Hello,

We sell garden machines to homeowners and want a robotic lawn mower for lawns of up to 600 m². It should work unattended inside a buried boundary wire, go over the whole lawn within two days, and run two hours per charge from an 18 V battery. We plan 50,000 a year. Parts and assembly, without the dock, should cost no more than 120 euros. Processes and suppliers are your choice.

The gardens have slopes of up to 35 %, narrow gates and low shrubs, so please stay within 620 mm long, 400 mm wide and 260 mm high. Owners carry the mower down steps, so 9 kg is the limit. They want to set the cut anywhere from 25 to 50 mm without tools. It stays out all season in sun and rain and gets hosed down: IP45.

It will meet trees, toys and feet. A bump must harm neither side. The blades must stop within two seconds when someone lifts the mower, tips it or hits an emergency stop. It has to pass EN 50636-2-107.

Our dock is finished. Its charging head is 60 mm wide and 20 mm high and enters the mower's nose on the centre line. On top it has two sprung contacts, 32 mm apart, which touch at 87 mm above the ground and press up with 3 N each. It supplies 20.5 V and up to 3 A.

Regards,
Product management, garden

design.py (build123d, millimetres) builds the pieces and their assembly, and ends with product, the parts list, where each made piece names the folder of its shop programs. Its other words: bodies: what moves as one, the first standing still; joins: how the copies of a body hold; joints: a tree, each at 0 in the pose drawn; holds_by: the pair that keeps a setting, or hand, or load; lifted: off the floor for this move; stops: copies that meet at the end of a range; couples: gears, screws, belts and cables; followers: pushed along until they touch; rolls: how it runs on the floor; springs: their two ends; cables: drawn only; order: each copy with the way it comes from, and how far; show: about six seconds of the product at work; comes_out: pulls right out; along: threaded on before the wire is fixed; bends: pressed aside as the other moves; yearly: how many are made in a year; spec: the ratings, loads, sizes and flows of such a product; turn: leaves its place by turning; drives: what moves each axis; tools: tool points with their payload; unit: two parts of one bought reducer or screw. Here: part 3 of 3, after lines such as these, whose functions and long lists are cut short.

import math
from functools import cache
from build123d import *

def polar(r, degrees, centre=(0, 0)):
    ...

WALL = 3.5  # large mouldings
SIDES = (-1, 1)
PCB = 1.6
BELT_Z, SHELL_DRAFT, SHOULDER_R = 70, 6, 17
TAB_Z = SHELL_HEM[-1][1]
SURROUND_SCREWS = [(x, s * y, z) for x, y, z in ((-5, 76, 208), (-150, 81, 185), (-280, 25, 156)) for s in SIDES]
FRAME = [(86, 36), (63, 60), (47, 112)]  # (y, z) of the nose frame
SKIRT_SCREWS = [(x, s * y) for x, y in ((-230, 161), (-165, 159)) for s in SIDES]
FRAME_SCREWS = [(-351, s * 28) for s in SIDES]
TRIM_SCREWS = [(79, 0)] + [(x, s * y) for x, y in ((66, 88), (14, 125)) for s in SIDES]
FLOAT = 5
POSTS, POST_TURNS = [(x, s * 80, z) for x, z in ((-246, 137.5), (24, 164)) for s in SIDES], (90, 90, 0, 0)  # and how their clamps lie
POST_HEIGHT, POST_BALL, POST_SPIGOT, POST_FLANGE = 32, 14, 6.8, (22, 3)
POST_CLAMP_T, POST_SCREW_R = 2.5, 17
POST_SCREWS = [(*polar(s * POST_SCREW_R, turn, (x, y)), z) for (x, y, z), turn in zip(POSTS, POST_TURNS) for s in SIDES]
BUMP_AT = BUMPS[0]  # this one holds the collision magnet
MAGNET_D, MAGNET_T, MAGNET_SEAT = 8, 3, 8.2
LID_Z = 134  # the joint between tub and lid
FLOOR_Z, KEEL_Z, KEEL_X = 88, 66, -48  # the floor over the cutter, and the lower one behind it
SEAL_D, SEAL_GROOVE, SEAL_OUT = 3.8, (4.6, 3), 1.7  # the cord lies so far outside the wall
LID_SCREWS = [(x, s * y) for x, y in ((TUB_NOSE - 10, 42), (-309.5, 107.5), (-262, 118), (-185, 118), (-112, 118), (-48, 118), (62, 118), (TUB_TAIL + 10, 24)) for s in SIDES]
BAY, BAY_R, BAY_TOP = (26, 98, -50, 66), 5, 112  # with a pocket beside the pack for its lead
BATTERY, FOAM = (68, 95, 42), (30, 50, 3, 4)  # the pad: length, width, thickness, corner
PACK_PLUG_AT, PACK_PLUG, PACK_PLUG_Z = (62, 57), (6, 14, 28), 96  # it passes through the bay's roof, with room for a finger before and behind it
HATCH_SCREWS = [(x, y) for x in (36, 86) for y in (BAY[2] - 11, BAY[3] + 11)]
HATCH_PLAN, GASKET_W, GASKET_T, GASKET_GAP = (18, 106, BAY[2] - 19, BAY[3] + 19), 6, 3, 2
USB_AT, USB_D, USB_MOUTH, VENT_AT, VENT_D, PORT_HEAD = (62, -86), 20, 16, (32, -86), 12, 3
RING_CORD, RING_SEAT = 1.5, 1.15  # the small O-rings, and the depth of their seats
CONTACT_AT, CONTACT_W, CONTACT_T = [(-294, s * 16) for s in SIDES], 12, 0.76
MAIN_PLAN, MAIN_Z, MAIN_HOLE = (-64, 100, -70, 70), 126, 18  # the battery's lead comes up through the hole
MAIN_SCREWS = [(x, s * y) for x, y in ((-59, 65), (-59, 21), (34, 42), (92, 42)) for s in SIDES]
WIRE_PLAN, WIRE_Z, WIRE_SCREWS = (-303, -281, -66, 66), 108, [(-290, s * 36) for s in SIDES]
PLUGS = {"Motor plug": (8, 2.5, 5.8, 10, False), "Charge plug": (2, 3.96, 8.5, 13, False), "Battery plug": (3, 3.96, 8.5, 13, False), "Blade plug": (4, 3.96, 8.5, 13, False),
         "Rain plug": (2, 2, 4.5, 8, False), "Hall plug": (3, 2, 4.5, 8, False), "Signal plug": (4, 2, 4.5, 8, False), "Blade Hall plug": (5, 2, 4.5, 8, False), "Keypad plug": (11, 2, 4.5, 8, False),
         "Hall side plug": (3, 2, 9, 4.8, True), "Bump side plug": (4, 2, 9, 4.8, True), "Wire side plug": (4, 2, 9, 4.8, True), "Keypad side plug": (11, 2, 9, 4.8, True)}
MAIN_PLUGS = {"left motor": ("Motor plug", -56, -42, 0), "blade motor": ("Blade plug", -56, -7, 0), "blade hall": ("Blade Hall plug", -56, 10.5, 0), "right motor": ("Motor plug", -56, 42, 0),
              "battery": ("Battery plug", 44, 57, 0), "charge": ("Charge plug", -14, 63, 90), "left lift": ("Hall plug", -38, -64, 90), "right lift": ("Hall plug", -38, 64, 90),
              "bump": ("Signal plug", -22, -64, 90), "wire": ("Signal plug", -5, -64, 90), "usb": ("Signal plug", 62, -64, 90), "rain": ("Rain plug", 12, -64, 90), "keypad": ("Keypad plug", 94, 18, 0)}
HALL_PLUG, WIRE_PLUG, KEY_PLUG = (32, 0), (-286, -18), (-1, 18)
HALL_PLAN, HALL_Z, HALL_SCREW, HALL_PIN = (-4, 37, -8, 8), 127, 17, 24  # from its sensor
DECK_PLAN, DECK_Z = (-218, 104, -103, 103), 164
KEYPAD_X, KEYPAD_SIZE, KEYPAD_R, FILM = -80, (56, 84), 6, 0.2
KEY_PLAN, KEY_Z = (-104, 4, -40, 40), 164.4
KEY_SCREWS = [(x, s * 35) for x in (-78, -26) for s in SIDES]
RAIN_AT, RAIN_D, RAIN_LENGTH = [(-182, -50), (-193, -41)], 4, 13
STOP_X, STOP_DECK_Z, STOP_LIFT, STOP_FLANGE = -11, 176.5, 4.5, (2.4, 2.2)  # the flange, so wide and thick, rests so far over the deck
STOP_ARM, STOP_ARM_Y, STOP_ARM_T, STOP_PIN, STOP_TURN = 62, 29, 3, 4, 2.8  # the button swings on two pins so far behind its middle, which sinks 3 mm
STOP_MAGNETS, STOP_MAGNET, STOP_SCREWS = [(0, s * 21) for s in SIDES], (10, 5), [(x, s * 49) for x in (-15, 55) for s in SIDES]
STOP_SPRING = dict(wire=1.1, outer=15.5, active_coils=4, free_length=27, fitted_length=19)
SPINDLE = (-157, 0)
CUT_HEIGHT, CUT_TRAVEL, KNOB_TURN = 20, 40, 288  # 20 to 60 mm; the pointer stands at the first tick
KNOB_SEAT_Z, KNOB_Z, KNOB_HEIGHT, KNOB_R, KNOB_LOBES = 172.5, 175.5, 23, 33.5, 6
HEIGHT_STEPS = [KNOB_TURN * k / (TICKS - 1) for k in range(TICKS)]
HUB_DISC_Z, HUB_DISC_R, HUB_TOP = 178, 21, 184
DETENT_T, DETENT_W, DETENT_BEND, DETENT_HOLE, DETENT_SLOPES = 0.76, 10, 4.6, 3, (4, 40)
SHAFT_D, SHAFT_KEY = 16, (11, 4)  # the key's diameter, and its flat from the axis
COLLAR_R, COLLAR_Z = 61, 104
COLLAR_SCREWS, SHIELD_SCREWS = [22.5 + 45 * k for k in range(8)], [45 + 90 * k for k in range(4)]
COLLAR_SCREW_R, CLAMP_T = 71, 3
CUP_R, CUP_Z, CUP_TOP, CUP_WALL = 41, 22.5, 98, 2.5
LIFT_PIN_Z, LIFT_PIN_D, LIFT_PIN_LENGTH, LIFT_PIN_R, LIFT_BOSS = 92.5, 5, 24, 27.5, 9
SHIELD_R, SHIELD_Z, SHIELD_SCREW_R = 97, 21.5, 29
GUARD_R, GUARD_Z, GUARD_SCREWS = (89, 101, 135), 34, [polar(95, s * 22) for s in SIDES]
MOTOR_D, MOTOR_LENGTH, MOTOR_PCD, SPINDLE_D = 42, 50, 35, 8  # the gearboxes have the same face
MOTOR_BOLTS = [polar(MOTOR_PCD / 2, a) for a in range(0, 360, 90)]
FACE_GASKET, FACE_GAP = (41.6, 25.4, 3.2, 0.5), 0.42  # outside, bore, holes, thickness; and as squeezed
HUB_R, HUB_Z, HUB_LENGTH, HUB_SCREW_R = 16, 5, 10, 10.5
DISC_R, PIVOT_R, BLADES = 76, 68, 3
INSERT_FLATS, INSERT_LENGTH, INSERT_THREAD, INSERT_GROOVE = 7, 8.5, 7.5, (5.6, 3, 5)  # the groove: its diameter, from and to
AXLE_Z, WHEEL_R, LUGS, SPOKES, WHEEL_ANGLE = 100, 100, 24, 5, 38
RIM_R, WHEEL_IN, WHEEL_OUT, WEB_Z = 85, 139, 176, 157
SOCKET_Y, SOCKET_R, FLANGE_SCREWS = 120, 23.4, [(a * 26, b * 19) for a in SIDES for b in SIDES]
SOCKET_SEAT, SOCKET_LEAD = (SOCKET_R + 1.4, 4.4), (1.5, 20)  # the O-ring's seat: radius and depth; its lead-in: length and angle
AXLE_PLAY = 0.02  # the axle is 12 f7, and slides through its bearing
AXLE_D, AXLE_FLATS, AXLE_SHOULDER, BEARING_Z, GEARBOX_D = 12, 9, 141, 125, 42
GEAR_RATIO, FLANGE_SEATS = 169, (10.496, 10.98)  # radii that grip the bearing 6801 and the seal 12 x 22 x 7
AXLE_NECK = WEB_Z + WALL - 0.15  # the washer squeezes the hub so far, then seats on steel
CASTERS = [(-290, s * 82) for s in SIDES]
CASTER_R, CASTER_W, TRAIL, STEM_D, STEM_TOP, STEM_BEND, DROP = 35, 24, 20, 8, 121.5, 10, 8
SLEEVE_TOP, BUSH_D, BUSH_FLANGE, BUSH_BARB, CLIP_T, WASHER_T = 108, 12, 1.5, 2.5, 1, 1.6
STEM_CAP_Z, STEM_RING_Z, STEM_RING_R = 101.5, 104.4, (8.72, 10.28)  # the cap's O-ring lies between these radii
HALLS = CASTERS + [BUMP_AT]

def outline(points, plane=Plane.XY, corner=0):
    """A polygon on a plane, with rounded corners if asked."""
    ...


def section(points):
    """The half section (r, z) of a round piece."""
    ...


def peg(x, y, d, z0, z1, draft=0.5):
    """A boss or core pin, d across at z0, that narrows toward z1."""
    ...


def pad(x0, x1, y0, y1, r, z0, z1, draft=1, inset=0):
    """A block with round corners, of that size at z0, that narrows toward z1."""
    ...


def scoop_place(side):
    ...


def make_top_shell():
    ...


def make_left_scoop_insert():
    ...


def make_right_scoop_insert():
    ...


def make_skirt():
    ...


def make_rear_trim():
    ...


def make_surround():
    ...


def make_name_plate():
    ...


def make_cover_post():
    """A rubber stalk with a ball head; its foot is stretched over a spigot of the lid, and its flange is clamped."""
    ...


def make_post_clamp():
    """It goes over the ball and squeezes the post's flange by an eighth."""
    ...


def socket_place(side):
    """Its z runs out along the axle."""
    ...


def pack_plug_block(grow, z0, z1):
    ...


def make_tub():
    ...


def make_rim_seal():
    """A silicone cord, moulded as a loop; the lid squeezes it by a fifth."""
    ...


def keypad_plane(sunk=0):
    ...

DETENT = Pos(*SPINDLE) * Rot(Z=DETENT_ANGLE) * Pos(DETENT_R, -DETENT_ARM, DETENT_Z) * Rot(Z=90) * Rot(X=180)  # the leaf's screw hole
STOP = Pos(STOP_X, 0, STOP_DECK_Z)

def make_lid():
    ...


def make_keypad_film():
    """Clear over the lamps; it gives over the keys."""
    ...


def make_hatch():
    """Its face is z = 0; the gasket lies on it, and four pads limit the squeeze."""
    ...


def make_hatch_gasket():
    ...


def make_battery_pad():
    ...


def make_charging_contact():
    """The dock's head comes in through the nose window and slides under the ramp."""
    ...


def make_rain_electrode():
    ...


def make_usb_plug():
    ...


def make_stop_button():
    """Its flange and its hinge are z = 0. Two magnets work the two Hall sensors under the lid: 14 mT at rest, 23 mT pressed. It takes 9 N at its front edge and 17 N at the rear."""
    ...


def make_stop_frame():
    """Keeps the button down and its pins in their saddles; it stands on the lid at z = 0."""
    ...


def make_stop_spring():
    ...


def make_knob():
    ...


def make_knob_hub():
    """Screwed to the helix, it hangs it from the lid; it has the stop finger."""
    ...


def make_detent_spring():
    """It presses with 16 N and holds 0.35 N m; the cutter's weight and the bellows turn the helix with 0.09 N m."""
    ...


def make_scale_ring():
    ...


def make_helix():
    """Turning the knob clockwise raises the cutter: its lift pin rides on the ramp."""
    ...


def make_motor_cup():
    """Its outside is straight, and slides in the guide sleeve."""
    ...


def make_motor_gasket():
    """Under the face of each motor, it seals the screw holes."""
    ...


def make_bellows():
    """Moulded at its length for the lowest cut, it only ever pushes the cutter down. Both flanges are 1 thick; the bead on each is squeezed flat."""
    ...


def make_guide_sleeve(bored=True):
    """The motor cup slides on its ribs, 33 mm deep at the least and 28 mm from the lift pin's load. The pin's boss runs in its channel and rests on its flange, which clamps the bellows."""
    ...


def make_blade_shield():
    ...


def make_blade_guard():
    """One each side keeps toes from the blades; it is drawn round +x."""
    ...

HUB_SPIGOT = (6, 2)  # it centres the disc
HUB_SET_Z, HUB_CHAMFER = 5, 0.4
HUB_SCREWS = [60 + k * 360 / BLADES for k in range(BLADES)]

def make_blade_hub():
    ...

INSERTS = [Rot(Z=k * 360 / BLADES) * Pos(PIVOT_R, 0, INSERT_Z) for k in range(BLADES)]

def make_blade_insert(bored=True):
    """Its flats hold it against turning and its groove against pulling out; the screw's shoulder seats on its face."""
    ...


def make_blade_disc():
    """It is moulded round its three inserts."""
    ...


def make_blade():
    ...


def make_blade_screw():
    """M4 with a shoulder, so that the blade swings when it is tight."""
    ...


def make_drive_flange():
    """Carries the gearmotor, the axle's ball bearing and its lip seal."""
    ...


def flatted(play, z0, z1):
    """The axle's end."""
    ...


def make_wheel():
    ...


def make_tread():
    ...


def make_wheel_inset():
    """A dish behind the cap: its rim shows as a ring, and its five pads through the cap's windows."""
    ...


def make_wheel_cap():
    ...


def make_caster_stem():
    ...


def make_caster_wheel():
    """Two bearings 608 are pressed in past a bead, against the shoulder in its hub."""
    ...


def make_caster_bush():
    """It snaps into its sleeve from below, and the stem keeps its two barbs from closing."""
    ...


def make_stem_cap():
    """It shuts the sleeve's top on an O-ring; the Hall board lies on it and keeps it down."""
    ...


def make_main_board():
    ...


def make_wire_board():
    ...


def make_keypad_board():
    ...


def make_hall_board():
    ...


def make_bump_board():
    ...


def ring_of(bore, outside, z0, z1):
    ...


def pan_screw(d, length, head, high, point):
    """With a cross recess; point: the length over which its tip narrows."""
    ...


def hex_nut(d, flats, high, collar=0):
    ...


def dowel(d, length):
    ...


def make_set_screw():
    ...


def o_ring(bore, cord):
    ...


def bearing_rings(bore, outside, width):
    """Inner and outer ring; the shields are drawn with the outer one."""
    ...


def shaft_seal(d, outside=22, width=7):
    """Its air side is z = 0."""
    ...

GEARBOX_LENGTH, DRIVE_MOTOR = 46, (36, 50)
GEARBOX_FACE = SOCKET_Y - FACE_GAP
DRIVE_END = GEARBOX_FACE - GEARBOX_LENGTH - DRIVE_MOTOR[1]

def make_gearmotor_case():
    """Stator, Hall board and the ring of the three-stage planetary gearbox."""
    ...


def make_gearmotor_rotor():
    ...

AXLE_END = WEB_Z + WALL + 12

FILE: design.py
def make_gearmotor_output():
    """The planet carriers and the axle, with flats and an M8 end."""
    joint, front, r = GEARBOX_FACE - GEARBOX_LENGTH, GEARBOX_FACE, (AXLE_D - AXLE_PLAY) / 2
    with BuildPart() as output:
        revolve(section([(0, joint + 12.5), (4, joint + 12.5), (4, joint + 6.1), (13.5, joint + 6.1), (13.5, front - 14.1), (r, front - 14.1), (r, AXLE_SHOULDER), (4, AXLE_SHOULDER), (4, AXLE_END), (0, AXLE_END)]), Axis.Z)
        add(flatted(-AXLE_PLAY, AXLE_SHOULDER, AXLE_NECK))
    return output.part


MOTOR_Z = CUP_Z + CUP_WALL + FACE_GAP
LEAD_R = 35.2  # where the blade motor's leads rise past the helix


def make_blade_motor_stator():
    r, bore, top = MOTOR_D / 2, SPINDLE_D / 2 + 0.03, MOTOR_Z + MOTOR_LENGTH
    with BuildPart() as stator:
        revolve(section([(bore, MOTOR_Z - 2), (7.95, MOTOR_Z - 2), (7.95, MOTOR_Z), (r, MOTOR_Z), (r, top - 1), (r - 1, top), (0, top), (0, top - 3), (bore, top - 3), (bore, top - 10), (11, top - 10), (11, MOTOR_Z + 9), (bore, MOTOR_Z + 9)]), Axis.Z)
        add(pad(r - 2, LEAD_R + 2.3, -4.5, 4.5, 1, MOTOR_Z + 3, MOTOR_Z + 12, 0))  # the leads' outlet
        add([peg(x, y, 3, MOTOR_Z, MOTOR_Z + 7, 0) for x, y in MOTOR_BOLTS], mode=Mode.SUBTRACT)
    return stator.part


def make_blade_motor_rotor():
    r, top, tip = SPINDLE_D / 2, MOTOR_Z + MOTOR_LENGTH, HUB_Z - HUB_SPIGOT[1]
    with BuildPart() as rotor:
        revolve(section([(0, tip), (r - 0.5, tip), (r, tip + 0.5), (r, MOTOR_Z + 9.1), (10.5, MOTOR_Z + 9.1), (10.5, top - 10.1), (r, top - 10.1), (r, top - 3.1), (0, top - 3.1)]), Axis.Z)
        add(pad(r - 0.6, r + 1, -r, r, 0, HUB_Z + 2, HUB_Z + HUB_LENGTH - 2, 0), mode=Mode.SUBTRACT)  # flat for the set screw
    return rotor.part


def make_battery():
    """Ten 18650 cells, two deep, in shrink wrap with their protection board."""
    with BuildPart() as pack:
        Box(*BATTERY, align=(Align.CENTER, Align.CENTER, Align.MIN))
        fillet(pack.edges().filter_by(Axis.X), 8)
    return pack.part


def make_usb_socket():
    """Its flange bears on the keel from outside, at z = 0."""
    r, mouth = USB_D / 2, USB_MOUTH / 2
    with BuildPart() as socket:
        revolve(section([(0, 1), (mouth, 1), (mouth, -PORT_HEAD), (r + 3, -PORT_HEAD), (r + 3.5, 0), (r, 0), (r, 9), (7, 9), (6, 22), (0, 22)]), Axis.Z)
        add(pad(-6.2, 6.2, -2.5, 2.5, 0, 1, 11, 0), mode=Mode.SUBTRACT)  # USB type A
    return socket.part


def make_vent():
    """Its head, which holds the membrane, bears on the keel from outside, at z = 0."""
    with BuildPart() as vent:
        with BuildSketch():
            RegularPolygon(8.5, 6, major_radius=False)
        extrude(amount=-2 * PORT_HEAD)
        add(ring_of(6, VENT_D, 0, 10))
    return vent.part


def make_pack_plug():
    """Both halves, mated; the upper one has a flange on the bay's roof and two barbs under it."""
    x, roof = PACK_PLUG[0] / 2, BAY_TOP + WALL
    with BuildPart() as plug:
        add([pack_plug_block(0, PACK_PLUG_Z, PACK_PLUG_Z + PACK_PLUG[2]), pack_plug_block(1.5, roof, roof + 1.5)])
        extrude(outline([(-x - 0.5, BAY_TOP), (x + 0.5, BAY_TOP), (x, BAY_TOP - 4), (-x, BAY_TOP - 4)], Plane.XZ), 2, both=True)
    return plug.part


def make_axle_cap():
    """A dome over a toothed spring washer; its rim is z = 0."""
    r, high, ball, grip = 8, 6.3, 9.9, STEM_D / 2 - 0.04
    with BuildPart() as cap:
        add(peg(0, 0, 2 * r, 0, high, 0) & Pos(Z=high - ball) * Solid.make_sphere(ball))
        add(peg(0, 0, 2 * r - 0.8, 0, high, 0) & Pos(Z=high - ball) * Solid.make_sphere(ball - 0.4), mode=Mode.SUBTRACT)
        revolve(section([(r - 0.2, 0), (r - 0.2, 0.3), (grip, 1.4), (grip, 1.1)]), Axis.Z)
    return cap.part


def make_lift_pin():
    """Three grooves raise ridges on the end that sits in the cup."""
    with BuildPart() as pin:
        add(dowel(LIFT_PIN_D, LIFT_PIN_LENGTH))
        add([Rot(Z=a) * pad(LIFT_PIN_D / 2 - 0.4, LIFT_PIN_D, -0.3, 0.3, 0, LIFT_PIN_LENGTH / 2, LIFT_PIN_LENGTH, 0) for a in (0, 120, 240)], mode=Mode.SUBTRACT)
    return pin.part


def make_cable_lug():
    with BuildPart() as lug:
        add([peg(0, 0, 8, 0, 0.8, 0), pad(0, 9, -2, 2, 0, 0, 0.8, 0), Solid.make_cylinder(2.2, 10, Plane((7, 0, 2.2), z_dir=(1, 0, 0)))])
        add(peg(0, 0, 4.3, 0, 0.8, 0), mode=Mode.SUBTRACT)
    return lug.part


def make_plug(name):
    """A keyed plug in its header; the row of ways lies along y."""
    ways, pitch, wide, high, _ = PLUGS[name]
    with BuildPart() as plug:
        Box(wide, (ways + 1) * pitch, high, align=(Align.CENTER, Align.CENTER, Align.MIN))
        add(pad(-wide / 2, 0.8 - wide / 2, -ways * pitch / 4, ways * pitch / 4, 0, high, high / 2, 0), mode=Mode.SUBTRACT)
    return plug.part


# ---- Places ----

FLIP = Rot(X=180)
ON_SPINDLE = Pos(*SPINDLE)
CUTTER = Pos(*SPINDLE, CUT_HEIGHT)
GUARDS = [ON_SPINDLE * Rot(Z=90 * s) for s in SIDES]
DRIVES = [socket_place(s) for s in SIDES]
WHEELS = [place * Rot(Z=WHEEL_ANGLE) for place in DRIVES]
STEMS = [Pos(x, y) for x, y in CASTERS]
CASTER_AXLES = [stem * Pos(TRAIL, 0, CASTER_R) * Rot(X=90) for stem in STEMS]
PIVOTS = [CUTTER * Rot(Z=k * 360 / BLADES) * Pos(PIVOT_R) for k in range(BLADES)]
HUB = CUTTER * Pos(Z=HUB_Z)
BAY_MIDDLE = (BAY[0] + BAY[1]) / 2
HATCH_Z = KEEL_Z - GASKET_GAP
BATTERY_Z = KEEL_Z + 2
FLOOR_TOP, MAIN_TOP = FLOOR_Z + WALL, MAIN_Z + PCB


def on_main(name):
    return [Pos(x, y, MAIN_TOP) * Rot(Z=turn) for kind, x, y, turn in MAIN_PLUGS.values() if kind == name]


if __name__ == "__main__":
    screw, small_screw, short_screw = pan_screw(3.9, 13, 7.4, 3.2, 3.1), pan_screw(2.9, 9.5, 5.5, 2.4, 2.3), pan_screw(2.9, 6.5, 5.5, 2.4, 2.3)
    long_screw, m3_screw, m4_screw, contact_screw = pan_screw(3.9, 16, 7.4, 3.2, 3.1), pan_screw(3, 8, 5.6, 2.4, 0.4), pan_screw(4, 10, 8, 3.1, 0.5), pan_screw(4, 12, 8, 3.1, 0.5)
    m4_nut, wheel_nut, washer, wave_washer = hex_nut(4, 7, 3.2, 1.8), hex_nut(8, 13, 6.8, 2.4), ring_of(8.4, 16, 0, WASHER_T), ring_of(4.3, 9, 0, 0.5)
    stop_magnet, stem_ring, contact_ring = dowel(*STOP_MAGNET), o_ring(17, 2), o_ring(4, RING_CORD)
    magnet, clip, insert, post_clamp = dowel(MAGNET_D, MAGNET_T), ring_of(STEM_D - 0.08, 15, 0, CLIP_T), make_blade_insert(), make_post_clamp()
    (axle_inner, axle_outer), (caster_inner, caster_outer) = bearing_rings(AXLE_D, 21, 5), bearing_rings(STEM_D, 22, 7)
    case, rotor, output, flange, axle_seal, flange_ring = make_gearmotor_case(), make_gearmotor_rotor(), make_gearmotor_output(), make_drive_flange(), shaft_seal(AXLE_D - AXLE_PLAY), o_ring(46, 2)
    wheel, tread, inset, cap, gasket = make_wheel(), make_tread(), make_wheel_inset(), make_wheel_cap(), make_motor_gasket()
    stem, caster_wheel, axle_cap, bush, stem_cap = make_caster_stem(), make_caster_wheel(), make_axle_cap(), make_caster_bush(), make_stem_cap()
    post, contact, terminal, electrode, hall_board = make_cover_post(), make_charging_contact(), make_cable_lug(), make_rain_electrode(), make_hall_board()
    guard, blade, blade_screw, plug = make_blade_guard(), make_blade(), make_blade_screw(), {name: make_plug(name) for name in PLUGS}
    assembly = Compound(children=[
        Location() * make_tub(),  # Tub-1
        Location() * make_lid(),  # Lid-1
        Pos(Z=LID_Z - SEAL_GROOVE[1] + SEAL_D / 2) * make_rim_seal(),  # Rim seal-1
        *[Pos(x, y, LID_Z + WALL) * screw for x, y in LID_SCREWS],  # Lid screw
        Location() * make_top_shell(),  # Top shell-1
        Location() * make_skirt(),  # Skirt-1
        Location() * make_rear_trim(),  # Rear trim-1
        Location() * make_surround(),  # Surround-1
        Location() * make_name_plate(),  # Name plate-1
        scoop_place(-1) * make_left_scoop_insert(),  # Left scoop insert-1
        scoop_place(1) * make_right_scoop_insert(),  # Right scoop insert-1
        *[Pos(x, y, z - WALL) * FLIP * screw for spots, z in ((SKIRT_SCREWS, BELT_Z), (FRAME_SCREWS, FRAME[2][1])) for x, y in spots],  # Skirt screw
        *[Pos(x, y, TAB_Z) * FLIP * screw for x, y in TRIM_SCREWS],  # Trim screw
        *[Pos(x, y, z - 2.5) * FLIP * small_screw for x, y, z in SURROUND_SCREWS],  # Surround screw
        Pos(*BUMP_AT, LID_Z + WALL + 2) * magnet,  # Cover magnet-1
        *[Pos(*at) * post for at in POSTS],  # Cover post

        *[Pos(*at) * Rot(Z=turn) * post_clamp for at, turn in zip(POSTS, POST_TURNS)],  # Post clamp
        *[Pos(x, y, z + POST_CLAMP_T) * small_screw for x, y, z in POST_SCREWS],  # Post screw
        *[place * flange for place in DRIVES],  # Drive flange
        *[place * gasket for place in [*(drive * Pos(Z=GEARBOX_FACE) for drive in DRIVES), CUTTER * Pos(Z=CUP_Z + CUP_WALL)]],  # Motor gasket
        *[place * case for place in DRIVES],  # Gearmotor case
        *[place * rotor for place in DRIVES],  # Gearmotor rotor
        *[place * output for place in WHEELS],  # Gearmotor output
        *[place * Pos(x, y, SOCKET_Y + WALL) * m3_screw for place in DRIVES for x, y in MOTOR_BOLTS],  # Gearmotor screw
        *[place * Pos(Z=BEARING_Z) * axle_inner for place in DRIVES],  # Axle bearing inner
        *[place * Pos(Z=BEARING_Z) * axle_outer for place in DRIVES],  # Axle bearing outer
        *[place * Pos(Z=BEARING_Z + 12) * FLIP * axle_seal for place in DRIVES],  # Axle seal
        *[place * Pos(Z=SOCKET_Y - SOCKET_SEAT[1] + 1.4) * flange_ring for place in DRIVES],  # Flange O-ring
        *[place * Pos(x, y, SOCKET_Y + WALL) * screw for place in DRIVES for x, y in FLANGE_SCREWS],  # Flange screw
        *[place * wheel for place in WHEELS],  # Wheel
        *[place * tread for place in WHEELS],  # Tread
        *[place * inset for place in WHEELS],  # Wheel inset
        *[place * cap for place in WHEELS],  # Wheel cap
        *[place * Pos(Z=WEB_Z + WALL) * washer for place in WHEELS],  # Wheel washer
        *[place * Pos(Z=WEB_Z + WALL + WASHER_T) * wheel_nut for place in WHEELS],  # Wheel nut
        *[place * stem for place in STEMS],  # Caster stem
        *[place * Pos(Z=FLOOR_Z - BUSH_FLANGE - WASHER_T) * washer for place in STEMS],  # Stem collar
        *[place * Pos(Z=-9 - WASHER_T) * washer for place in CASTER_AXLES],  # Axle collar
        *[place * Pos(Z=FLOOR_Z) * bush for place in STEMS],  # Caster bush
        *[place * Pos(Z=SLEEVE_TOP + BUSH_BARB + DROP) * clip for place in STEMS],  # Stem clip
        *[place * Pos(Z=STEM_TOP) * magnet for place in STEMS],  # Lift magnet
        *[place * Pos(Z=STEM_RING_Z) * stem_ring for place in STEMS],  # Stem O-ring
        *[place * stem_cap for place in STEMS],  # Stem cap
        *[place * caster_wheel for place in CASTER_AXLES],  # Caster wheel
        *[place * Pos(Z=z) * caster_inner for place in CASTER_AXLES for z in (-9, 2)],  # Caster bearing inner
        *[place * Pos(Z=z) * caster_outer for place in CASTER_AXLES for z in (-9, 2)],  # Caster bearing outer
        *[place * Pos(Z=9) * washer for place in CASTER_AXLES],  # Axle washer
        *[place * Pos(Z=9 + WASHER_T) * axle_cap for place in CASTER_AXLES],  # Axle cap
        ON_SPINDLE * make_bellows(),  # Bellows-1
        ON_SPINDLE * make_guide_sleeve(),  # Guide sleeve-1
        *[Pos(*polar(COLLAR_SCREW_R, a, SPINDLE), COLLAR_Z + 1 + CLAMP_T) * small_screw for a in COLLAR_SCREWS],  # Bellows screw
        CUTTER * make_motor_cup(),  # Motor cup-1
        CUTTER * Pos(-LIFT_PIN_R, 0, LIFT_PIN_Z) * Rot(Y=-90) * make_lift_pin(),  # Lift pin-1
        CUTTER * Pos(Z=CUP_Z - 7) * shaft_seal(SPINDLE_D),  # Spindle seal-1
        CUTTER * make_blade_motor_stator(),  # Blade motor stator-1
        CUTTER * make_blade_motor_rotor(),  # Blade motor rotor-1
        *[CUTTER * Pos(x, y, CUP_Z) * FLIP * m3_screw for x, y in MOTOR_BOLTS],  # Motor screw
        CUTTER * make_blade_shield(),  # Blade shield-1
        *[place * guard for place in GUARDS],  # Blade guard
        *[place * Pos(x, y, FLOOR_Z - WALL) * FLIP * small_screw for place in GUARDS for x, y in GUARD_SCREWS],  # Guard screw
        *[CUTTER * Pos(*polar(SHIELD_SCREW_R, a), SHIELD_Z - WALL) * FLIP * small_screw for a in SHIELD_SCREWS],  # Shield screw
        HUB * make_blade_hub(),  # Blade hub-1
        HUB * Pos(SPINDLE_D / 2 - 0.6 + 10, 0, HUB_SET_Z) * Rot(Y=90) * make_set_screw(),  # Set screw-1
        CUTTER * make_blade_disc(),  # Blade disc-1
        *[HUB * Pos(*polar(HUB_SCREW_R, a), -2.5) * FLIP * m4_screw for a in HUB_SCREWS],  # Disc screw
        *[CUTTER * place * insert for place in INSERTS],  # Blade insert
        *[place * Pos(Z=-0.1) * blade for place in PIVOTS],  # Blade
        *[place * Pos(Z=-0.1) * FLIP * blade_screw for place in PIVOTS],  # Blade screw
        ON_SPINDLE * make_helix(),  # Helix-1
        ON_SPINDLE * Pos(Z=KNOB_SEAT_Z - 1.5) * o_ring(SHAFT_D - 0.5, 2),  # Knob O-ring-1
        ON_SPINDLE * Pos(Z=KNOB_SEAT_Z) * make_knob_hub(),  # Knob hub-1
        ON_SPINDLE * Pos(Z=HUB_TOP + 2) * screw,  # Knob screw-1
        ON_SPINDLE * Pos(Z=KNOB_Z) * make_knob(),  # Knob-1
        ON_SPINDLE * Pos(Z=KNOB_SEAT_Z) * make_scale_ring(),  # Scale ring-1
        DETENT * make_detent_spring(),  # Detent spring-1
        DETENT * Pos(Z=DETENT_T) * short_screw,  # Detent screw-1
        keypad_plane(FILM).location * make_keypad_film(),  # Keypad film-1
        STOP * Pos(Z=STOP_LIFT) * make_stop_button(),  # Stop button-1
        STOP * make_stop_frame(),  # Stop frame-1
        STOP * make_stop_spring(),  # Stop spring-1
        *[STOP * Pos(x, y, STOP_LIFT + 0.5) * stop_magnet for x, y in STOP_MAGNETS],  # Stop magnet
        *[STOP * Pos(x, y, 2.5) * small_screw for x, y in STOP_SCREWS],  # Stop screw
        *[Pos(x, y, DECK_Z) * electrode for x, y in RAIN_AT],  # Rain electrode
        *[Pos(x, y, FLOOR_Z - CONTACT_T) * contact for x, y in CONTACT_AT],  # Charging contact
        *[Pos(x, y, FLOOR_Z - CONTACT_T) * FLIP * contact_screw for x, y in CONTACT_AT],  # Contact screw
        *[Pos(x, y, FLOOR_Z + RING_SEAT / 2) * contact_ring for x, y in CONTACT_AT],  # Contact O-ring
        *[Pos(x, y, FLOOR_TOP) * terminal for x, y in CONTACT_AT],  # Cable lug
        *[Pos(x, y, FLOOR_TOP + 0.8) * wave_washer for x, y in CONTACT_AT],  # Contact washer
        *[Pos(x, y, FLOOR_TOP + 1.3) * m4_nut for x, y in CONTACT_AT],  # Contact nut
        Pos(Z=MAIN_Z) * make_main_board(),  # Main board-1
        Pos(Z=WIRE_Z) * make_wire_board(),  # Wire board-1
        Pos(Z=KEY_Z) * make_keypad_board(),  # Keypad board-1
        *[Pos(x, y, HALL_Z) * hall_board for x, y in CASTERS],  # Hall board
        Pos(*BUMP_AT, HALL_Z) * make_bump_board(),  # Bump board-1
        *[Pos(x, y, z + PCB) * small_screw for spots, z in ((MAIN_SCREWS, MAIN_Z), (WIRE_SCREWS, WIRE_Z), ([(x + HALL_SCREW, y) for x, y in HALLS], HALL_Z)) for x, y in spots],  # Board screw
        *[Pos(x, y, KEY_Z) * FLIP * small_screw for x, y in KEY_SCREWS],  # Keypad screw
        *[place * plug["Motor plug"] for place in on_main("Motor plug")],  # Motor plug
        *[place * plug["Battery plug"] for place in on_main("Battery plug")],  # Battery plug
        *[place * plug["Blade plug"] for place in on_main("Blade plug")],  # Blade plug
        *[place * plug["Blade Hall plug"] for place in on_main("Blade Hall plug")],  # Blade Hall plug
        *[place * plug["Charge plug"] for place in on_main("Charge plug")],  # Charge plug
        *[place * plug["Hall plug"] for place in on_main("Hall plug")],  # Hall plug
        *[place * plug["Signal plug"] for place in on_main("Signal plug")],  # Signal plug
        *[place * plug["Rain plug"] for place in on_main("Rain plug")],  # Rain plug
        *[place * plug["Keypad plug"] for place in on_main("Keypad plug")],  # Keypad plug
        *[Pos(x, y) * Pos(*HALL_PLUG, HALL_Z + PCB) * plug["Hall side plug"] for x, y in CASTERS],  # Hall side plug
        Pos(*BUMP_AT) * Pos(*HALL_PLUG, HALL_Z + PCB) * plug["Bump side plug"],  # Bump side plug-1
        Pos(*WIRE_PLUG, WIRE_Z + PCB) * plug["Wire side plug"],  # Wire side plug-1
        Pos(*KEY_PLUG, KEY_Z + PCB) * plug["Keypad side plug"],  # Keypad side plug-1
        Pos(*USB_AT, KEEL_Z) * make_usb_socket(),  # USB socket-1
        Pos(*USB_AT, KEEL_Z + RING_SEAT / 2) * o_ring(USB_D, RING_CORD),  # USB O-ring-1
        Pos(*USB_AT, KEEL_Z + WALL) * hex_nut(USB_D, 24, 3),  # USB nut-1
        Pos(*USB_AT, KEEL_Z - PORT_HEAD) * make_usb_plug(),  # USB plug-1
        Pos(*VENT_AT, KEEL_Z) * make_vent(),  # Vent-1
        Pos(*VENT_AT, KEEL_Z + RING_SEAT / 2) * o_ring(VENT_D, RING_CORD),  # Vent O-ring-1
        Pos(*VENT_AT, KEEL_Z + WALL) * hex_nut(VENT_D, 15, 2.8),  # Vent nut-1
        Pos(*PACK_PLUG_AT) * make_pack_plug(),  # Pack plug-1
        Pos(BAY_MIDDLE, 0, BATTERY_Z) * make_battery(),  # Battery-1
        Pos(BAY_MIDDLE, 0, BATTERY_Z + BATTERY[2]) * make_battery_pad(),  # Battery pad-1
        Pos(Z=HATCH_Z) * make_hatch(),  # Hatch-1
        Pos(Z=HATCH_Z) * make_hatch_gasket(),  # Hatch gasket-1
        *[Pos(x, y, HATCH_Z - WALL) * FLIP * long_screw for x, y in HATCH_SCREWS],  # Hatch screw
    ])


UP, DOWN, FRONT, REAR, LEFT, RIGHT = [0, 0, 1], [0, 0, -1], [-1, 0, 0], [1, 0, 0], [0, -1, 0], [0, 1, 0]
GREY, BLACK, ORANGE, RED, STEEL = "#48494b plastic", "#1e1f22 plastic", "#f7941d plastic", "#e0242c plastic", "stainless steel 304"
HANDS = (("left", 1, LEFT), ("right", 2, RIGHT))


def made(material, finish, *names, **more):
    return {name: {"folder": name.lower().replace(" ", "_"), "material": material, "finish": finish, **more} for name in names}


def bought(what, *names, **more):
    return {name: {"bought": what, **more} for name in names}


def copies(name, last, first=1):
    return [f"{name}-{k}" for k in range(first, last + 1)]


def share(name, n, each):
    """The copies that belong to the n-th side."""
    return copies(name, n * each, (n - 1) * each + 1)


def put(names, way, travel):
    return {"put": [names] if isinstance(names, str) else names, "from": way, "travel": travel}


def tapped(d, pitch, spots, z0, z1):
    return [{"male": False, "d": d, "pitch": pitch, "from": [x, y, z0], "to": [x, y, z1]} for x, y in spots]


def plug_copy(role):
    kind = MAIN_PLUGS[role][0]
    return f"{kind}-{[r for r, p in MAIN_PLUGS.items() if p[0] == kind].index(role) + 1}"


def into_plug(role, way, r, pin=None):
    """The last bend of a lead, which comes along way and drops into its plug on the main board; a single core, into that pin."""
    kind, x, y, turn = MAIN_PLUGS[role]
    ways, pitch, _, high, _ = PLUGS[kind]
    top = MAIN_TOP + high
    if pin:
        x, y = polar((pin - (ways + 1) / 2) * pitch, turn + 90, (x, y))
    return [["chassis", [x - r * way[0], y - r * way[1], top + r], way], ["chassis", [x, y, top], DOWN]]


def lead(d, colour, *points):
    return {"d": d, "finish": f"{colour} rubber", "through": [p if isinstance(p[0], str) else ["chassis", list(p[0]), p[1]] for p in points]}


def harness(colours, d, pitch, *points, twist=None):
    """Single cores side by side, pin for pin, with red on pin 1; they spread to the pitch of the plug at each end. twist: the point at which they turn over."""
    colours, middle, spread = colours.split(), lead(d, "", *points)["through"], []
    level = [Vector(*way).cross(Vector(*UP)) for *_, way in middle]
    side = next(v for v in level if v.length > 0.5)
    for n, v in enumerate(level):
        side = v * math.copysign(1, v.dot(side)) if v.length > 0.5 else side
        spread.append(side.normalized() * (pitch if n in (0, len(level) - 1) else d))
    if twist:
        spread[twist:] = [Vector(*UP) * d] + [-step for step in spread[twist + 1:]]
    return [lead(d, colour, *([body, list(Vector(*at) + step * (k - (len(colours) - 1) / 2)), way] for (body, at, way), step in zip(middle, spread))) for k, colour in enumerate(colours)]


def hall_exit(k):
    return (HALLS[k][0] + HALL_PLUG[0] + 4.5, HALLS[k][1], HALL_Z + PCB + 2.4), REAR


def wheel_lead(side, role):
    y = MAIN_PLUGS[role][2]
    return lead(4.5, "black", ((0, side * DRIVE_END, AXLE_Z), [0, -side, 0]), ((-17, side * 7, AXLE_Z), FRONT), ((-70, y, 104), FRONT), ((-88, y, 122), UP), ((-88, y, 137), UP), *into_plug(role, REAR, 16))


def blade_lead(d, y, role, side, r):
    """From the motor up past the helix and out through the slots; its loop gives slack for the cutter's travel."""
    x, (_, u, v, _), (last, end) = sx + LEAD_R, MAIN_PLUGS[role], into_plug(role, FRONT, r)
    z = last[1][2]
    return lead(d, "black", ["cutter", [x, y, CUT_HEIGHT + MOTOR_Z + 12], UP], ["cutter", [x, y, CUT_HEIGHT + 81], UP], ["cutter", [x + 15, y, CUT_HEIGHT + 96], REAR],
                ((u + r, v + 2 * side * r, z), REAR), ((u + 2 * r, v + side * r, z), [0, -side, 0]), last, end)


def drive_steps(n, out):
    inward_way = [-v for v in out]
    return [{"group": f"drive {n}", "steps": [
        {"put": [f"Drive flange-{n}"]}, put([f"Axle bearing inner-{n}", f"Axle bearing outer-{n}"], out, 20), put(f"Motor gasket-{n}", inward_way, 20),
        put([f"Gearmotor case-{n}", f"Gearmotor rotor-{n}", f"Gearmotor output-{n}"], inward_way, 70), put(share("Gearmotor screw", n, 4), out, 20), put(f"Axle seal-{n}", out, 50), put(f"Flange O-ring-{n}", inward_way, 105)]},
        put(f"@drive {n}", out, 110), put(share("Flange screw", n, 4), out, 25)]


def caster_steps(n):
    bearing = lambda k: [f"Caster bearing inner-{k}", f"Caster bearing outer-{k}"]
    return [{"group": f"stem {n}", "steps": [{"put": [f"Caster stem-{n}"]}, put(f"Stem collar-{n}", UP, 50), put(f"Axle collar-{n}", LEFT, 35)]},
            {"group": f"caster wheel {n}", "steps": [{"put": [f"Caster wheel-{n}"]}, put(bearing(2 * n - 1), RIGHT, 20), put(bearing(2 * n), LEFT, 20)]},
            {"group": f"caster {n}", "steps": [{"put": [f"@stem {n}"]}, put(f"@caster wheel {n}", LEFT, 35), put(f"Axle washer-{n}", LEFT, 15), put(f"Axle cap-{n}", LEFT, 15)]},
            put(f"Caster bush-{n}", DOWN, 30), put(f"@caster {n}", DOWN, 60), put(f"Stem clip-{n}", UP, 25), put(f"Lift magnet-{n}", UP, 15), put(f"Stem O-ring-{n}", UP, 35), put(f"Stem cap-{n}", UP, 35)]


def wheel_steps(n, out):
    return [{"group": f"wheel {n}", "steps": [{"put": [f"Wheel-{n}"]}, {"put": [f"Tread-{n}"], "in_place": "poured"}]},  # the tread is injected over the wheel
            put(f"@wheel {n}", out, 45), put(f"Wheel washer-{n}", out, 25), put(f"Wheel nut-{n}", out, 25), put(f"Wheel inset-{n}", out, 25), put(f"Wheel cap-{n}", out, 35)]


GEARMOTOR = "brushless motor 18 V 15 W with Hall sensors and planetary gearbox 42 mm, 169:1, 30 rpm, 2.5 N m, sealed flange face"
BLADE_MOTOR = "brushless motor 42 mm, 18 V 50 W, 2800 rpm, with Hall sensors and two ball bearings, phase lead 3 x 0.5 mm2"
CASTER_BEARING = "sealed ball bearing 608-2RS, 8 x 22 x 7"
(sx, sy), (px, py), ky = SPINDLE, PACK_PLUG_AT, KEY_PLUG[1]

product = {
    "name": "Robotic lawn mower, 600 m2",
    "yearly": 50000,
    "pieces": {
        **made("ASA", GREY, "Top shell", "Rear trim", "Surround", "Left scoop insert", "Right scoop insert", "Lid", "Scale ring"),
        **made("ASA", "#38393d plastic", "Skirt"),
        **made("ASA", BLACK, "Name plate", "Wheel cap", "Stop frame", "Stem cap", "Post clamp"),
        **made("ASA", ORANGE, "Knob", "Wheel inset"),
        **made("ASA", RED, "Stop button"),
        **made("PET", "#505154 plastic", "Keypad film", flexible=True),
        **made("PP-GF30", BLACK, "Tub", "Hatch", "Motor cup", "Blade shield", "Blade guard", "Blade disc", "Wheel"),
        **made("zinc", "zinc", "Drive flange"),
        **made("PP", BLACK, "Caster wheel"),
        **made("acetal (POM)", "white plastic", "Helix", "Knob hub", "Guide sleeve", "Caster bush"),
        **made("TPE", "#232426 rubber", "Tread"),
        **made("rubber EPDM", "black rubber", "Bellows", "Cover post", "USB plug"),  # 60 Shore A
        **made("silicone", "white rubber", "Rim seal", "Motor gasket"),
        **made("foam", "dark grey foam", "Battery pad", "Hatch gasket"),  # closed-cell EPDM
        **made("aluminium 6061-T6", "aluminium", "Blade hub"),
        **made("stainless steel 420", "stainless steel", "Blade"),
        **made(STEEL, "stainless steel", "Blade screw", "Rain electrode", "Stop spring", "Caster stem"),
        **made("phosphor bronze", "nickel", "Charging contact"),
        **made("stainless spring steel 301", "stainless steel", "Detent spring", flexible=True),
        **made("FR4", "green", "Main board", "Wire board", "Keypad board", "Hall board", "Bump board"),
        **bought(GEARMOTOR, "Gearmotor case", finish="steel", grams=400, threads=tapped(3, 0.5, MOTOR_BOLTS, GEARBOX_FACE, GEARBOX_FACE - 7)),
        **bought(GEARMOTOR, "Gearmotor rotor", finish="steel", grams=55),
        **bought(GEARMOTOR, "Gearmotor output", finish="steel", grams=145, threads=[{"male": True, "d": 8, "pitch": 1.25, "from": [0, 0, AXLE_NECK], "to": [0, 0, AXLE_END]}]),
        **bought(BLADE_MOTOR, "Blade motor stator", finish="aluminium", grams=290, threads=tapped(3, 0.5, MOTOR_BOLTS, MOTOR_Z, MOTOR_Z + 7)),
        **bought(BLADE_MOTOR, "Blade motor rotor", finish="steel", grams=100),
        **bought("lithium-ion battery pack 18 V 4 Ah, ten 18650 cells, with protection board and thermistor", "Battery", finish="blue plastic", grams=540),
        **bought("BEARING 6801", "Axle bearing inner", "Axle bearing outer"),
        **bought(CASTER_BEARING, "Caster bearing inner", finish="steel", grams=3.5),
        **bought(CASTER_BEARING, "Caster bearing outer", finish="steel", grams=8.5),
        **bought("rotary shaft seal 12 x 22 x 7, type A, nbr", "Axle seal", material="rubber", finish="black rubber", grams=4),
        **bought("rotary shaft seal 8 x 22 x 7, type A, nbr", "Spindle seal", material="rubber", finish="black rubber", grams=5),
        **bought("ORING 46x2", "Flange O-ring"),
        **bought("ORING 15.5x2", "Knob O-ring"),
        **bought("ORING 17x2", "Stem O-ring"),
        **bought("ORING 4x1.5", "Contact O-ring"),
        **bought("ORING 12x1.5", "Vent O-ring"),
        **bought("ORING 20x1.5", "USB O-ring"),
        **bought("MAGNET 8x3", "Cover magnet", "Lift magnet"),  # the lift and stop magnets are turned so that they lower their sensors' outputs
        **bought("MAGNET 10x5", "Stop magnet"),
        **bought("TAPPING 3.9x13", "Lid screw", "Skirt screw", "Trim screw", "Flange screw", "Knob screw", material=STEEL),
        **bought("TAPPING 3.9x16", "Hatch screw", material=STEEL),
        **bought("TAPPING 2.9x9.5", "Surround screw", "Bellows screw", "Shield screw", "Guard screw", "Stop screw", "Post screw", "Board screw", "Keypad screw", material=STEEL),
        **bought("TAPPING 2.9x6.5", "Detent screw", material=STEEL),
        **bought("ISO7045 M3x8", "Gearmotor screw", "Motor screw", material=STEEL),  # these, the disc, set and blade screws have a locking patch
        **bought("ISO7045 M4x10", "Disc screw", material=STEEL),
        **bought("ISO7045 M4x12", "Contact screw", material="brass", finish="nickel"),
        **bought("DIN137 M4", "Contact washer"),
        **bought("ISO4026 M4x10", "Set screw", material=STEEL),
        **bought("ISO10511 M4", "Contact nut", material=STEEL),
        **bought("ISO7040 M8", "Wheel nut", material=STEEL),
        **bought("ISO7089 M8", "Wheel washer", "Axle washer", "Stem collar", "Axle collar", material=STEEL),
        **bought("grooved pin 5 x 24, half-length taper grooves, ISO 8745, stainless", "Lift pin", material=STEEL, finish="stainless steel", grams=3.6),
        **bought("blind brass insert M4 for moulding in, hexagon 7 with a groove, 8.5 long", "Blade insert", material="brass", finish="brass", grams=2, threads=tapped(4, 0.7, [(0, 0)], 0, INSERT_THREAD)),
        **bought("push-on retaining clip for 8 mm shafts, stainless", "Stem clip", material=STEEL, finish="stainless steel", grams=0.6),
        **bought("push-on axle cap 8 mm, domed, steel", "Axle cap", material="spring steel", finish="chrome", grams=1.5),
        **bought("tinned copper cable lug for an M4 stud, crimped on 1 mm2", "Cable lug", material="copper", finish="tin", grams=0.7),
        **bought("sealed USB type A panel socket with lead, M20 x 1.5", "USB socket", finish=BLACK, grams=12, threads=[{"male": True, "d": USB_D, "pitch": 1.5, "from": [0, 0, 0], "to": [0, 0, 9]}]),
        **bought("membrane vent M12 x 1.5, IP67", "Vent", finish=BLACK, grams=2, threads=[{"male": True, "d": VENT_D, "pitch": 1.5, "from": [0, 0, 0], "to": [0, 0, 10]}]),
        **bought("hex lock nut M20x1.5, 24 across flats, 3 high", "USB nut", material="brass", finish="nickel", grams=5.3, threads=tapped(USB_D, 1.5, [(0, 0)], 0, 3)),
        **bought("hex lock nut M12x1.5, 15 across flats, 2.8 high", "Vent nut", material="brass", finish="nickel", grams=2.3, threads=tapped(VENT_D, 1.5, [(0, 0)], 0, 2.8)),
        **bought("latching wire-to-wire connector, 3 ways, 4.2 mm pitch, 9 A, snap-in panel half and free half", "Pack plug", finish="white plastic", grams=4),
        **{name: {"bought": f"JST {({2: 'PH', 2.5: 'XH'}).get(pitch, 'VH')} connector, {ways} ways, plug and {'side-entry' if side else 'upright'} header", "finish": "white plastic", "grams": 0.25 * ways * pitch / 2}
           for name, (ways, pitch, _, _, side) in PLUGS.items()},
    },
    "bodies": {
        "chassis": ["Tub-1"],
        "cover": ["Top shell-1", "Skirt-1", "Rear trim-1", "Surround-1", "Name plate-1", "Left scoop insert-1", "Right scoop insert-1", "Cover magnet-1", *copies("Skirt screw", 6), *copies("Trim screw", 5), *copies("Surround screw", 6)],
        **{f"{hand} wheel": [f"{name}-{n}" for name in ("Wheel", "Tread", "Wheel inset", "Wheel cap", "Wheel washer", "Wheel nut", "Gearmotor output", "Axle bearing inner")] for hand, n, _ in HANDS},
        **{f"{hand} rotor": [f"Gearmotor rotor-{n}"] for hand, n, _ in HANDS},
        **{f"{hand} caster": [f"{name}-{n}" for name in ("Caster stem", "Stem collar", "Axle collar", "Stem clip", "Lift magnet", "Axle washer", "Axle cap")] + share("Caster bearing inner", n, 2) for hand, n, _ in HANDS},
        **{f"{hand} caster wheel": [f"Caster wheel-{n}", *share("Caster bearing outer", n, 2)] for hand, n, _ in HANDS},
        "knob": ["Helix-1", "Knob hub-1", "Knob screw-1", "Knob-1"],
        "cutter": ["Motor cup-1", "Lift pin-1", "Spindle seal-1", "Motor gasket-3", "Blade motor stator-1", "Blade shield-1", "Bellows-1", *copies("Motor screw", 4), *copies("Shield screw", 4)],
        "disc": ["Blade motor rotor-1", "Blade hub-1", "Set screw-1", "Blade disc-1", *copies("Disc screw", BLADES), *copies("Blade insert", BLADES), *copies("Blade screw", BLADES)],
        **{f"blade {k}": [f"Blade-{k}"] for k in range(1, BLADES + 1)},
        "stop button": ["Stop button-1", *copies("Stop magnet", 2)],
        "usb plug": ["USB plug-1"],
    },
    "joins": [
        ["Name plate-1", "Surround-1", "glue"], ["Left scoop insert-1", "Top shell-1", "glue"], ["Right scoop insert-1", "Top shell-1", "glue"], ["Keypad film-1", "Lid-1", "glue"], ["Battery pad-1", "Battery-1", "glue"],
        ["Cover magnet-1", "Top shell-1", "glue"], ["Scale ring-1", "Lid-1", "glue"], ["Knob-1", "Knob hub-1", "snap"], ["Pack plug-1", "Tub-1", "snap"], ["Lift pin-1", "Motor cup-1", "press"], ["Spindle seal-1", "Motor cup-1", "press"],
        *[[name, "Lid-1", "glue"] for name in copies("Rain electrode", 2)],
        *[[name, "Tub-1", "snap"] for name in copies("Caster bush", 2)],
        *[[name, "Lid-1", "press"] for name in copies("Cover post", len(POSTS))],  # the screwed clamps take the pull
        *[[name, "Stop button-1", "glue"] for name in copies("Stop magnet", 2)],
        *[["Blade disc-1", name, "overmould"] for name in copies("Blade insert", BLADES)],
        *[[f"{a}-{n}", f"{b}-{n}", how] for n in (1, 2) for a, b, how in (
            ("Tread", "Wheel", "overmould"), ("Wheel cap", "Wheel", "snap"), ("Axle bearing outer", "Drive flange", "press"), ("Axle seal", "Drive flange", "press"),
            ("Stem collar", "Caster stem", "weld"), ("Axle collar", "Caster stem", "weld"), ("Lift magnet", "Caster stem", "glue"), ("Contact screw", "Charging contact", "solder"))],  # TIG welds, on the side of the bend
        *[[f"Axle bearing inner-{n}", f"Gearmotor output-{n}", "glue"] for n in (1, 2)],  # a slip fit with anaerobic retaining compound, so that no press force goes through the gearbox
        *[[f"{name}-{n}", f"Caster stem-{n}", "press"] for n in (1, 2) for name in ("Stem clip", "Axle cap")],  # their teeth bite into the stem
        *[[name, f"Caster wheel-{n}", "snap"] for n in (1, 2) for name in share("Caster bearing outer", n, 2)],
        # Each plug is drawn as one with its header: only the header is soldered, and the plug pulls out
        *[[plug_copy(role), "Main board-1", "solder"] for role in MAIN_PLUGS],
        *[[f"Hall side plug-{k}", f"Hall board-{k}", "solder"] for k in (1, 2)], ["Bump side plug-1", "Bump board-1", "solder"], ["Wire side plug-1", "Wire board-1", "solder"], ["Keypad side plug-1", "Keypad board-1", "solder"],
    ],
    "joints": [
        *[{"name": f"{hand} wheel", "type": "hinge", "on": "chassis", "moves": f"{hand} wheel", "at": [0, out[1] * BEARING_Z, AXLE_Z], "axis": LEFT} for hand, _, out in HANDS],
        *[{"name": f"{hand} rotor", "type": "hinge", "on": "chassis", "moves": f"{hand} rotor", "at": [0, out[1] * (DRIVE_END + 25), AXLE_Z], "axis": LEFT} for hand, _, out in HANDS],
        *[{"name": f"{hand} caster", "type": "turn-slide", "on": "chassis", "moves": f"{hand} caster", "at": [*CASTERS[n - 1], FLOOR_Z + 10], "axis": UP, "range": {"slide": [-DROP, 0], "turn": [-180, 180]}, "holds_by": "load", "lifted": True} for hand, n, _ in HANDS],
        *[{"name": f"{hand} caster wheel", "type": "hinge", "on": f"{hand} caster", "moves": f"{hand} caster wheel", "at": [CASTERS[n - 1][0] + TRAIL, CASTERS[n - 1][1], CASTER_R], "axis": LEFT} for hand, n, _ in HANDS],
        {"name": "height knob", "type": "hinge", "on": "chassis", "moves": "knob", "at": [sx, sy, DECK_Z], "axis": DOWN, "range": [0, KNOB_TURN], "holds_by": ["Detent spring-1", "Helix-1"]},
        {"name": "cutting height", "type": "slide", "on": "chassis", "moves": "cutter", "at": [sx, sy, COLLAR_Z], "axis": UP, "range": [0, CUT_TRAVEL]},
        {"name": "spindle", "type": "hinge", "on": "cutter", "moves": "disc", "at": [sx, sy, CUT_HEIGHT + MOTOR_Z + 20], "axis": UP},
        *[{"name": f"blade {k}", "type": "hinge", "on": "disc", "moves": f"blade {k}", "at": list(place.position), "axis": UP} for k, place in enumerate(PIVOTS, 1)],
        {"name": "stop", "type": "hinge", "on": "chassis", "moves": "stop button", "at": [STOP_X + STOP_ARM, 0, STOP_DECK_Z + STOP_LIFT], "axis": LEFT, "range": [0, STOP_TURN]},
        {"name": "usb plug", "type": "slide", "on": "chassis", "moves": "usb plug", "at": [*USB_AT, KEEL_Z - PORT_HEAD], "axis": DOWN, "range": [0, 20], "comes_out": True, "holds_by": ["USB plug-1", "USB socket-1"]},
        # The cover floats 5 mm every way in the plane, on its four rubber posts and with no guide
        {"name": "float", "type": "turn-slide", "on": "chassis", "moves": "cover", "at": [POSTS[-1][0], 0, DECK_Z + 25], "axis": REAR, "about": UP, "range": {"slide": [-FLOAT, FLOAT], "turn": [-0.95, 0.95]}},
    ],
    "stops": [
        *[{"joint": "height knob", "at": at, "between": ["Knob hub-1", "Lid-1"]} for at in (0, KNOB_TURN)], {"joint": "cutting height", "at": 0, "between": ["Motor cup-1", "Guide sleeve-1"]},
        {"joint": "stop", "at": 0, "between": ["Stop button-1", "Stop frame-1"]}, {"joint": "stop", "at": STOP_TURN, "between": ["Stop button-1", "Lid-1"]},
        *[{"joint": "float.slide", "at": s * FLOAT, "between": ["Top shell-1", "Lid-1"]} for s in SIDES],
        *[{"joint": f"{hand} caster.slide", "at": at, "between": [f"{name}-{n}", f"Caster bush-{n}"]} for hand, n, _ in HANDS for at, name in ((0, "Stem collar"), (-DROP, "Stem clip"))],
    ],
    "couples": [{"follows": f"{hand} rotor", "drive": f"{hand} wheel", "ratio": GEAR_RATIO, "between": [f"Gearmotor rotor-{n}", f"Gearmotor output-{n}"], "unit": True} for hand, n, _ in HANDS],
    "followers": [{"joint": "cutting height", "between": ["Lift pin-1", "Helix-1"], "toward": -1}],
    "springs": [{"copy": "Stop spring-1", "from": ["chassis", [STOP_X, 0, STOP_DECK_Z]], "to": ["stop button", [STOP_X, 0, STOP_DECK_Z + STOP_SPRING["fitted_length"]]]},
                {"copy": "Bellows-1", "from": ["chassis", [sx, sy, COLLAR_Z]], "to": ["cutter", [sx, sy, CUT_HEIGHT + SHIELD_Z]]},  # it pushes down with 4 N at the highest cut
                *[{"copy": f"Cover post-{k}", "from": ["chassis", [x, y, z]], "to": ["cover", [x, y, z + POST_HEIGHT]]} for k, (x, y, z) in enumerate(POSTS, 1)]],
    "bends": [["Detent spring-1", "Helix-1"]],
    "drives": [*[{"joint": f"{hand} wheel", "by": [f"Gearmotor case-{n}", f"Gearmotor output-{n}"], "rated": 2.5, "peak": 4.5, "speed": 180} for hand, n, _ in HANDS],
               {"joint": "spindle", "by": ["Blade motor stator-1", "Blade motor rotor-1"], "rated": 0.15, "peak": 0.25, "speed": 16800}],
    "tools": [{"on": "Blade disc-1", "at": [sx, sy, CUT_HEIGHT], "payload_kg": 0}],
    "rolls": {"along": FRONT, "wheels": [[f"{hand} wheel", f"Tread-{n}"] for hand, n, _ in HANDS] + [[f"{hand} caster wheel", f"Caster wheel-{n}"] for hand, n, _ in HANDS]},

    # Rails. VBAT: 18 V from the pack, through the connector in its bay, a 7.5 A fuse and the main switch, a transistor that the ON key shuts and the processor holds; 3.5 A running and 7 A at peak.
    # 5 V: step-down converter from VBAT or the dock, 0.3 A and 0.5 A for USB. 3.3 V: linear regulator, 0.1 A. Charge: 20.5 V, 3 A from the dock to the pack, by a 10 A plug.
    # Each motor has a three-phase driver and a shunt on the main board. A wheel is held to 1.9 A and has one eight-core lead on a 3 A plug; the blade is held to 4.9 A and has a phase lead on a 10 A plug
    # and a Hall lead. There are no brakes: the drivers short the windings.
    # The stop button's two Hall channels reach two latches by the flat cable, and either brakes all three motors without the processor. Both casters down for 0.2 s, or a tilt, brake the blade likewise.
    # Only the START key sets the latches again. The lift, bump and wire boards, the rain electrodes and the USB socket each have a lead to the processor.
    "cables": [
        wheel_lead(-1, "left motor"), wheel_lead(1, "right motor"), blade_lead(4.8, -1.6, "blade motor", -1, 15), blade_lead(3, 2.5, "blade hall", 1, 11),
        # The pack's lead is 130 mm long and lies looped in the pocket: the pack is unplugged outside its bay
        *harness("black white red", 2.2, 3.96, ((42, BATTERY[1] / 2, 98), RIGHT), ((42, py, 88), DOWN), ((42, py, 82), DOWN), ((52, py, 72), REAR), ((82, py, 72), REAR), ((90, py, 80), UP), ((82, py, 88), FRONT),
                 ((px + 8, py, PACK_PLUG_Z - 8), FRONT), ((px, py, PACK_PLUG_Z), UP)),
        *harness("red white black", 2.2, 3.96, ((px, py, PACK_PLUG_Z + PACK_PLUG[2]), UP), ((px, py, MAIN_TOP + 13), UP), *into_plug("battery", FRONT, 9)),
        *harness("black white red", 1.1, 2, hall_exit(0), ((-200, -92, 129), REAR), ((-110, -92, 134), REAR), ((-52, -90, 143), REAR), *into_plug("left lift", RIGHT, 9)),
        *harness("black white red", 1.1, 2, hall_exit(1), ((-200, 92, 129), REAR), ((-110, 92, 134), REAR), ((-52, 90, 143), REAR), *into_plug("right lift", LEFT, 9), twist=2),
        *harness("black yellow white red", 1.1, 2, hall_exit(2), ((-185, -90, 125), REAR), ((-110, -96, 130), REAR), ((-38, -94, 143), REAR), *into_plug("bump", RIGHT, 9)),
        *harness("black yellow white red", 1.1, 2, ((WIRE_PLUG[0] + 4.5, WIRE_PLUG[1], WIRE_Z + PCB + 2.4), REAR), ((-235, -40, 114), [0.5, -0.85, 0]), ((-185, -96, 118), REAR), ((-100, -97, 123), REAR), ((-24, -94, 143), REAR), *into_plug("wire", RIGHT, 10)),
        *[lead(2, colour, ((x + 17, y, FLOOR_TOP + 2.2), REAR), ((x + 38, y + 9, 103), [0.6, 0.8, 0.2]), ((-238 - 3 * k, 48, 106), [0.4, 0.9, 0.1]), ((-190, 95 + 3 * k, 116), REAR), ((-100, 95 + 3 * k, 123), REAR), ((-32, 92 + 3 * k, 143), REAR), *into_plug("charge", LEFT, 9, 2 - k))
          for k, (colour, (x, y)) in enumerate(zip(("black", "red"), CONTACT_AT))],  # the right contact is plus
        *[lead(1.5, "yellow", ((x, y, DECK_Z - RAIN_LENGTH), DOWN), ((x, y - 8, DECK_Z - RAIN_LENGTH - 8), LEFT), ((-170, -93 - 2 * k, 148), REAR), ((-5, -90 - 2 * k, 150), REAR), *into_plug("rain", RIGHT, 8, 2 - k)) for k, (x, y) in enumerate(RAIN_AT)],
        lead(3, "black", ((*USB_AT, KEEL_Z + 22), UP), ((*USB_AT, 135), UP), *into_plug("usb", RIGHT, 11)),
        # The keypad's lead is 250 mm long and lies folded twice: it is plugged in with the lid standing on edge beside the tub
        *harness("black" + " white" * 9 + " red", 1.1, 2, ((KEY_PLUG[0] + 4.5, ky, KEY_Z + PCB + 2.4), REAR), ((45, ky, 168), REAR), ((50, ky, 163), DOWN), ((45, ky, 158), FRONT), ((-12, ky, 158), FRONT),
                 ((-17, ky, 153), DOWN), ((-12, ky, 148), REAR), *into_plug("keypad", REAR, 12)),
    ],
    "order": [
        {"put": ["Tub-1"]}, put("Bellows-1", UP, 100), put("Guide sleeve-1", UP, 70), put(copies("Bellows screw", len(COLLAR_SCREWS)), UP, 40),
        {"group": "cutter", "steps": [
            {"put": ["Motor cup-1"]}, put("Spindle seal-1", DOWN, 15), put("Motor gasket-3", UP, 85), put(["Blade motor stator-1", "Blade motor rotor-1"], UP, 105), put(copies("Motor screw", 4), DOWN, 30),
            put("Blade hub-1", DOWN, 25), put("Set screw-1", REAR, 45), put("Lift pin-1", FRONT, 30)]},
        put("@cutter", UP, 150),
        *[step for _, n, out in HANDS for step in drive_steps(n, out) + caster_steps(n)],
        *[step for n in (1, 2) for step in ({"group": f"contact {n}", "steps": [{"put": [f"Charging contact-{n}"]}, put(f"Contact screw-{n}", DOWN, 20)]}, put(f"Contact O-ring-{n}", DOWN, 20), put(f"@contact {n}", DOWN, 20))],
        put(copies("Cable lug", 2), UP, 50), put(copies("Contact washer", 2), UP, 50), put(copies("Contact nut", 2), UP, 50),
        put(["USB O-ring-1", "Vent O-ring-1"], DOWN, 15), put(["USB socket-1", "Vent-1"], DOWN, 30), put(["USB nut-1", "Vent nut-1"], UP, 70), put("USB plug-1", DOWN, 15), put("Pack plug-1", UP, 45),
        {"group": "main board", "steps": [{"put": ["Main board-1"]}, put([plug_copy(role) for role in MAIN_PLUGS], UP, 15)]}, put("@main board", UP, 30),
        {"group": "wire board", "steps": [{"put": ["Wire board-1"]}, put("Wire side plug-1", UP, 10)]}, put("@wire board", UP, 40),
        {"group": "bump board", "steps": [{"put": ["Bump board-1"]}, put("Bump side plug-1", UP, 10)]}, put("@bump board", UP, 25),
        *[step for k in (1, 2) for step in ({"group": f"hall {k}", "steps": [{"put": [f"Hall board-{k}"]}, put(f"Hall side plug-{k}", UP, 10)]}, put(f"@hall {k}", UP, 25))],
        put(copies("Board screw", len(MAIN_SCREWS + WIRE_SCREWS + HALLS)), UP, 40), put("Rim seal-1", UP, 60),
        {"group": "keypad board", "steps": [{"put": ["Keypad board-1"]}, put("Keypad side plug-1", UP, 10)]},
        {"group": "stop button", "steps": [{"put": ["Stop button-1"]}, put(copies("Stop magnet", 2), DOWN, 10)]},
        {"group": "lid", "steps": [
            {"put": ["Lid-1"]}, put("@keypad board", DOWN, 50), put(copies("Keypad screw", 4), DOWN, 45), put("Keypad film-1", UP, 25), put(copies("Rain electrode", 2), UP, 25),
            put("Stop spring-1", UP, 30), put("@stop button", UP, 30), put("Stop frame-1", UP, 50), put(copies("Stop screw", len(STOP_SCREWS)), UP, 50),
            put("Scale ring-1", UP, 20), put("Detent spring-1", DOWN, 40), put("Detent screw-1", DOWN, 40),
            put("Helix-1", DOWN, 60), put("Knob O-ring-1", UP, 25), put("Knob hub-1", UP, 25), put("Knob screw-1", UP, 25), put("Knob-1", UP, 25),
            put(copies("Cover post", 4), UP, 30), put(copies("Post clamp", 4), UP, 40), put(copies("Post screw", len(POST_SCREWS)), UP, 40)]},
        put("@lid", UP, 70), put(copies("Lid screw", len(LID_SCREWS)), UP, 30),
        *[step for _, n, out in HANDS for step in wheel_steps(n, out)],
        {"group": "cover", "steps": [
            {"put": ["Top shell-1"]}, put(["Left scoop insert-1", "Right scoop insert-1"], UP, 25), put("Cover magnet-1", DOWN, 80), put("Surround-1", DOWN, 170), put(copies("Surround screw", 6), DOWN, 150), put("Name plate-1", UP, 20),
            put("Rear trim-1", UP, 170), put(copies("Trim screw", 5), DOWN, 130), put("Skirt-1", DOWN, 60), put(copies("Skirt screw", 6), DOWN, 100)]},
        put("@cover", UP, 200),
        put(copies("Blade guard", 2), DOWN, 70), put(copies("Guard screw", 4), DOWN, 70), put("Blade shield-1", DOWN, 60), put(copies("Shield screw", 4), DOWN, 60),
        {"group": "disc", "steps": [{"put": copies("Blade insert", BLADES)}, put("Blade disc-1", UP, 15), put(copies("Blade", BLADES), DOWN, 10), put(copies("Blade screw", BLADES), DOWN, 15)]},
        put("@disc", DOWN, 40), put(copies("Disc screw", BLADES), DOWN, 30),
        {"group": "battery", "steps": [{"put": ["Battery-1"]}, put("Battery pad-1", UP, 10)]}, put("@battery", DOWN, 60),
        {"group": "hatch", "steps": [{"put": ["Hatch-1"]}, put("Hatch gasket-1", UP, 10)]}, put("@hatch", DOWN, 20), put(copies("Hatch screw", 4), DOWN, 25),
    ],
    "show": [
        {"move": {"height knob": HEIGHT_STEPS[6]}, "seconds": 1},
        {"move": {"roll": 400, "spindle": 2160}, "seconds": 2.5, "steady": True},
        {"move": {"float.slide": 4}, "seconds": 0.3},
        {"move": {"roll": 150, "spindle": 3600, "float.slide": 0, "left caster.turn": 180, "right caster.turn": -180}, "seconds": 1.5},
        {"move": {"stop": STOP_TURN}, "seconds": 0.3},
        {"move": {"stop": 0, "height knob": HEIGHT_STEPS[1]}, "seconds": 1},
    ],
    "spec": {"size": [560, 360, 230], "grams": 8000, "volts": 18, "ip": 45, "run_hours": 2},
}
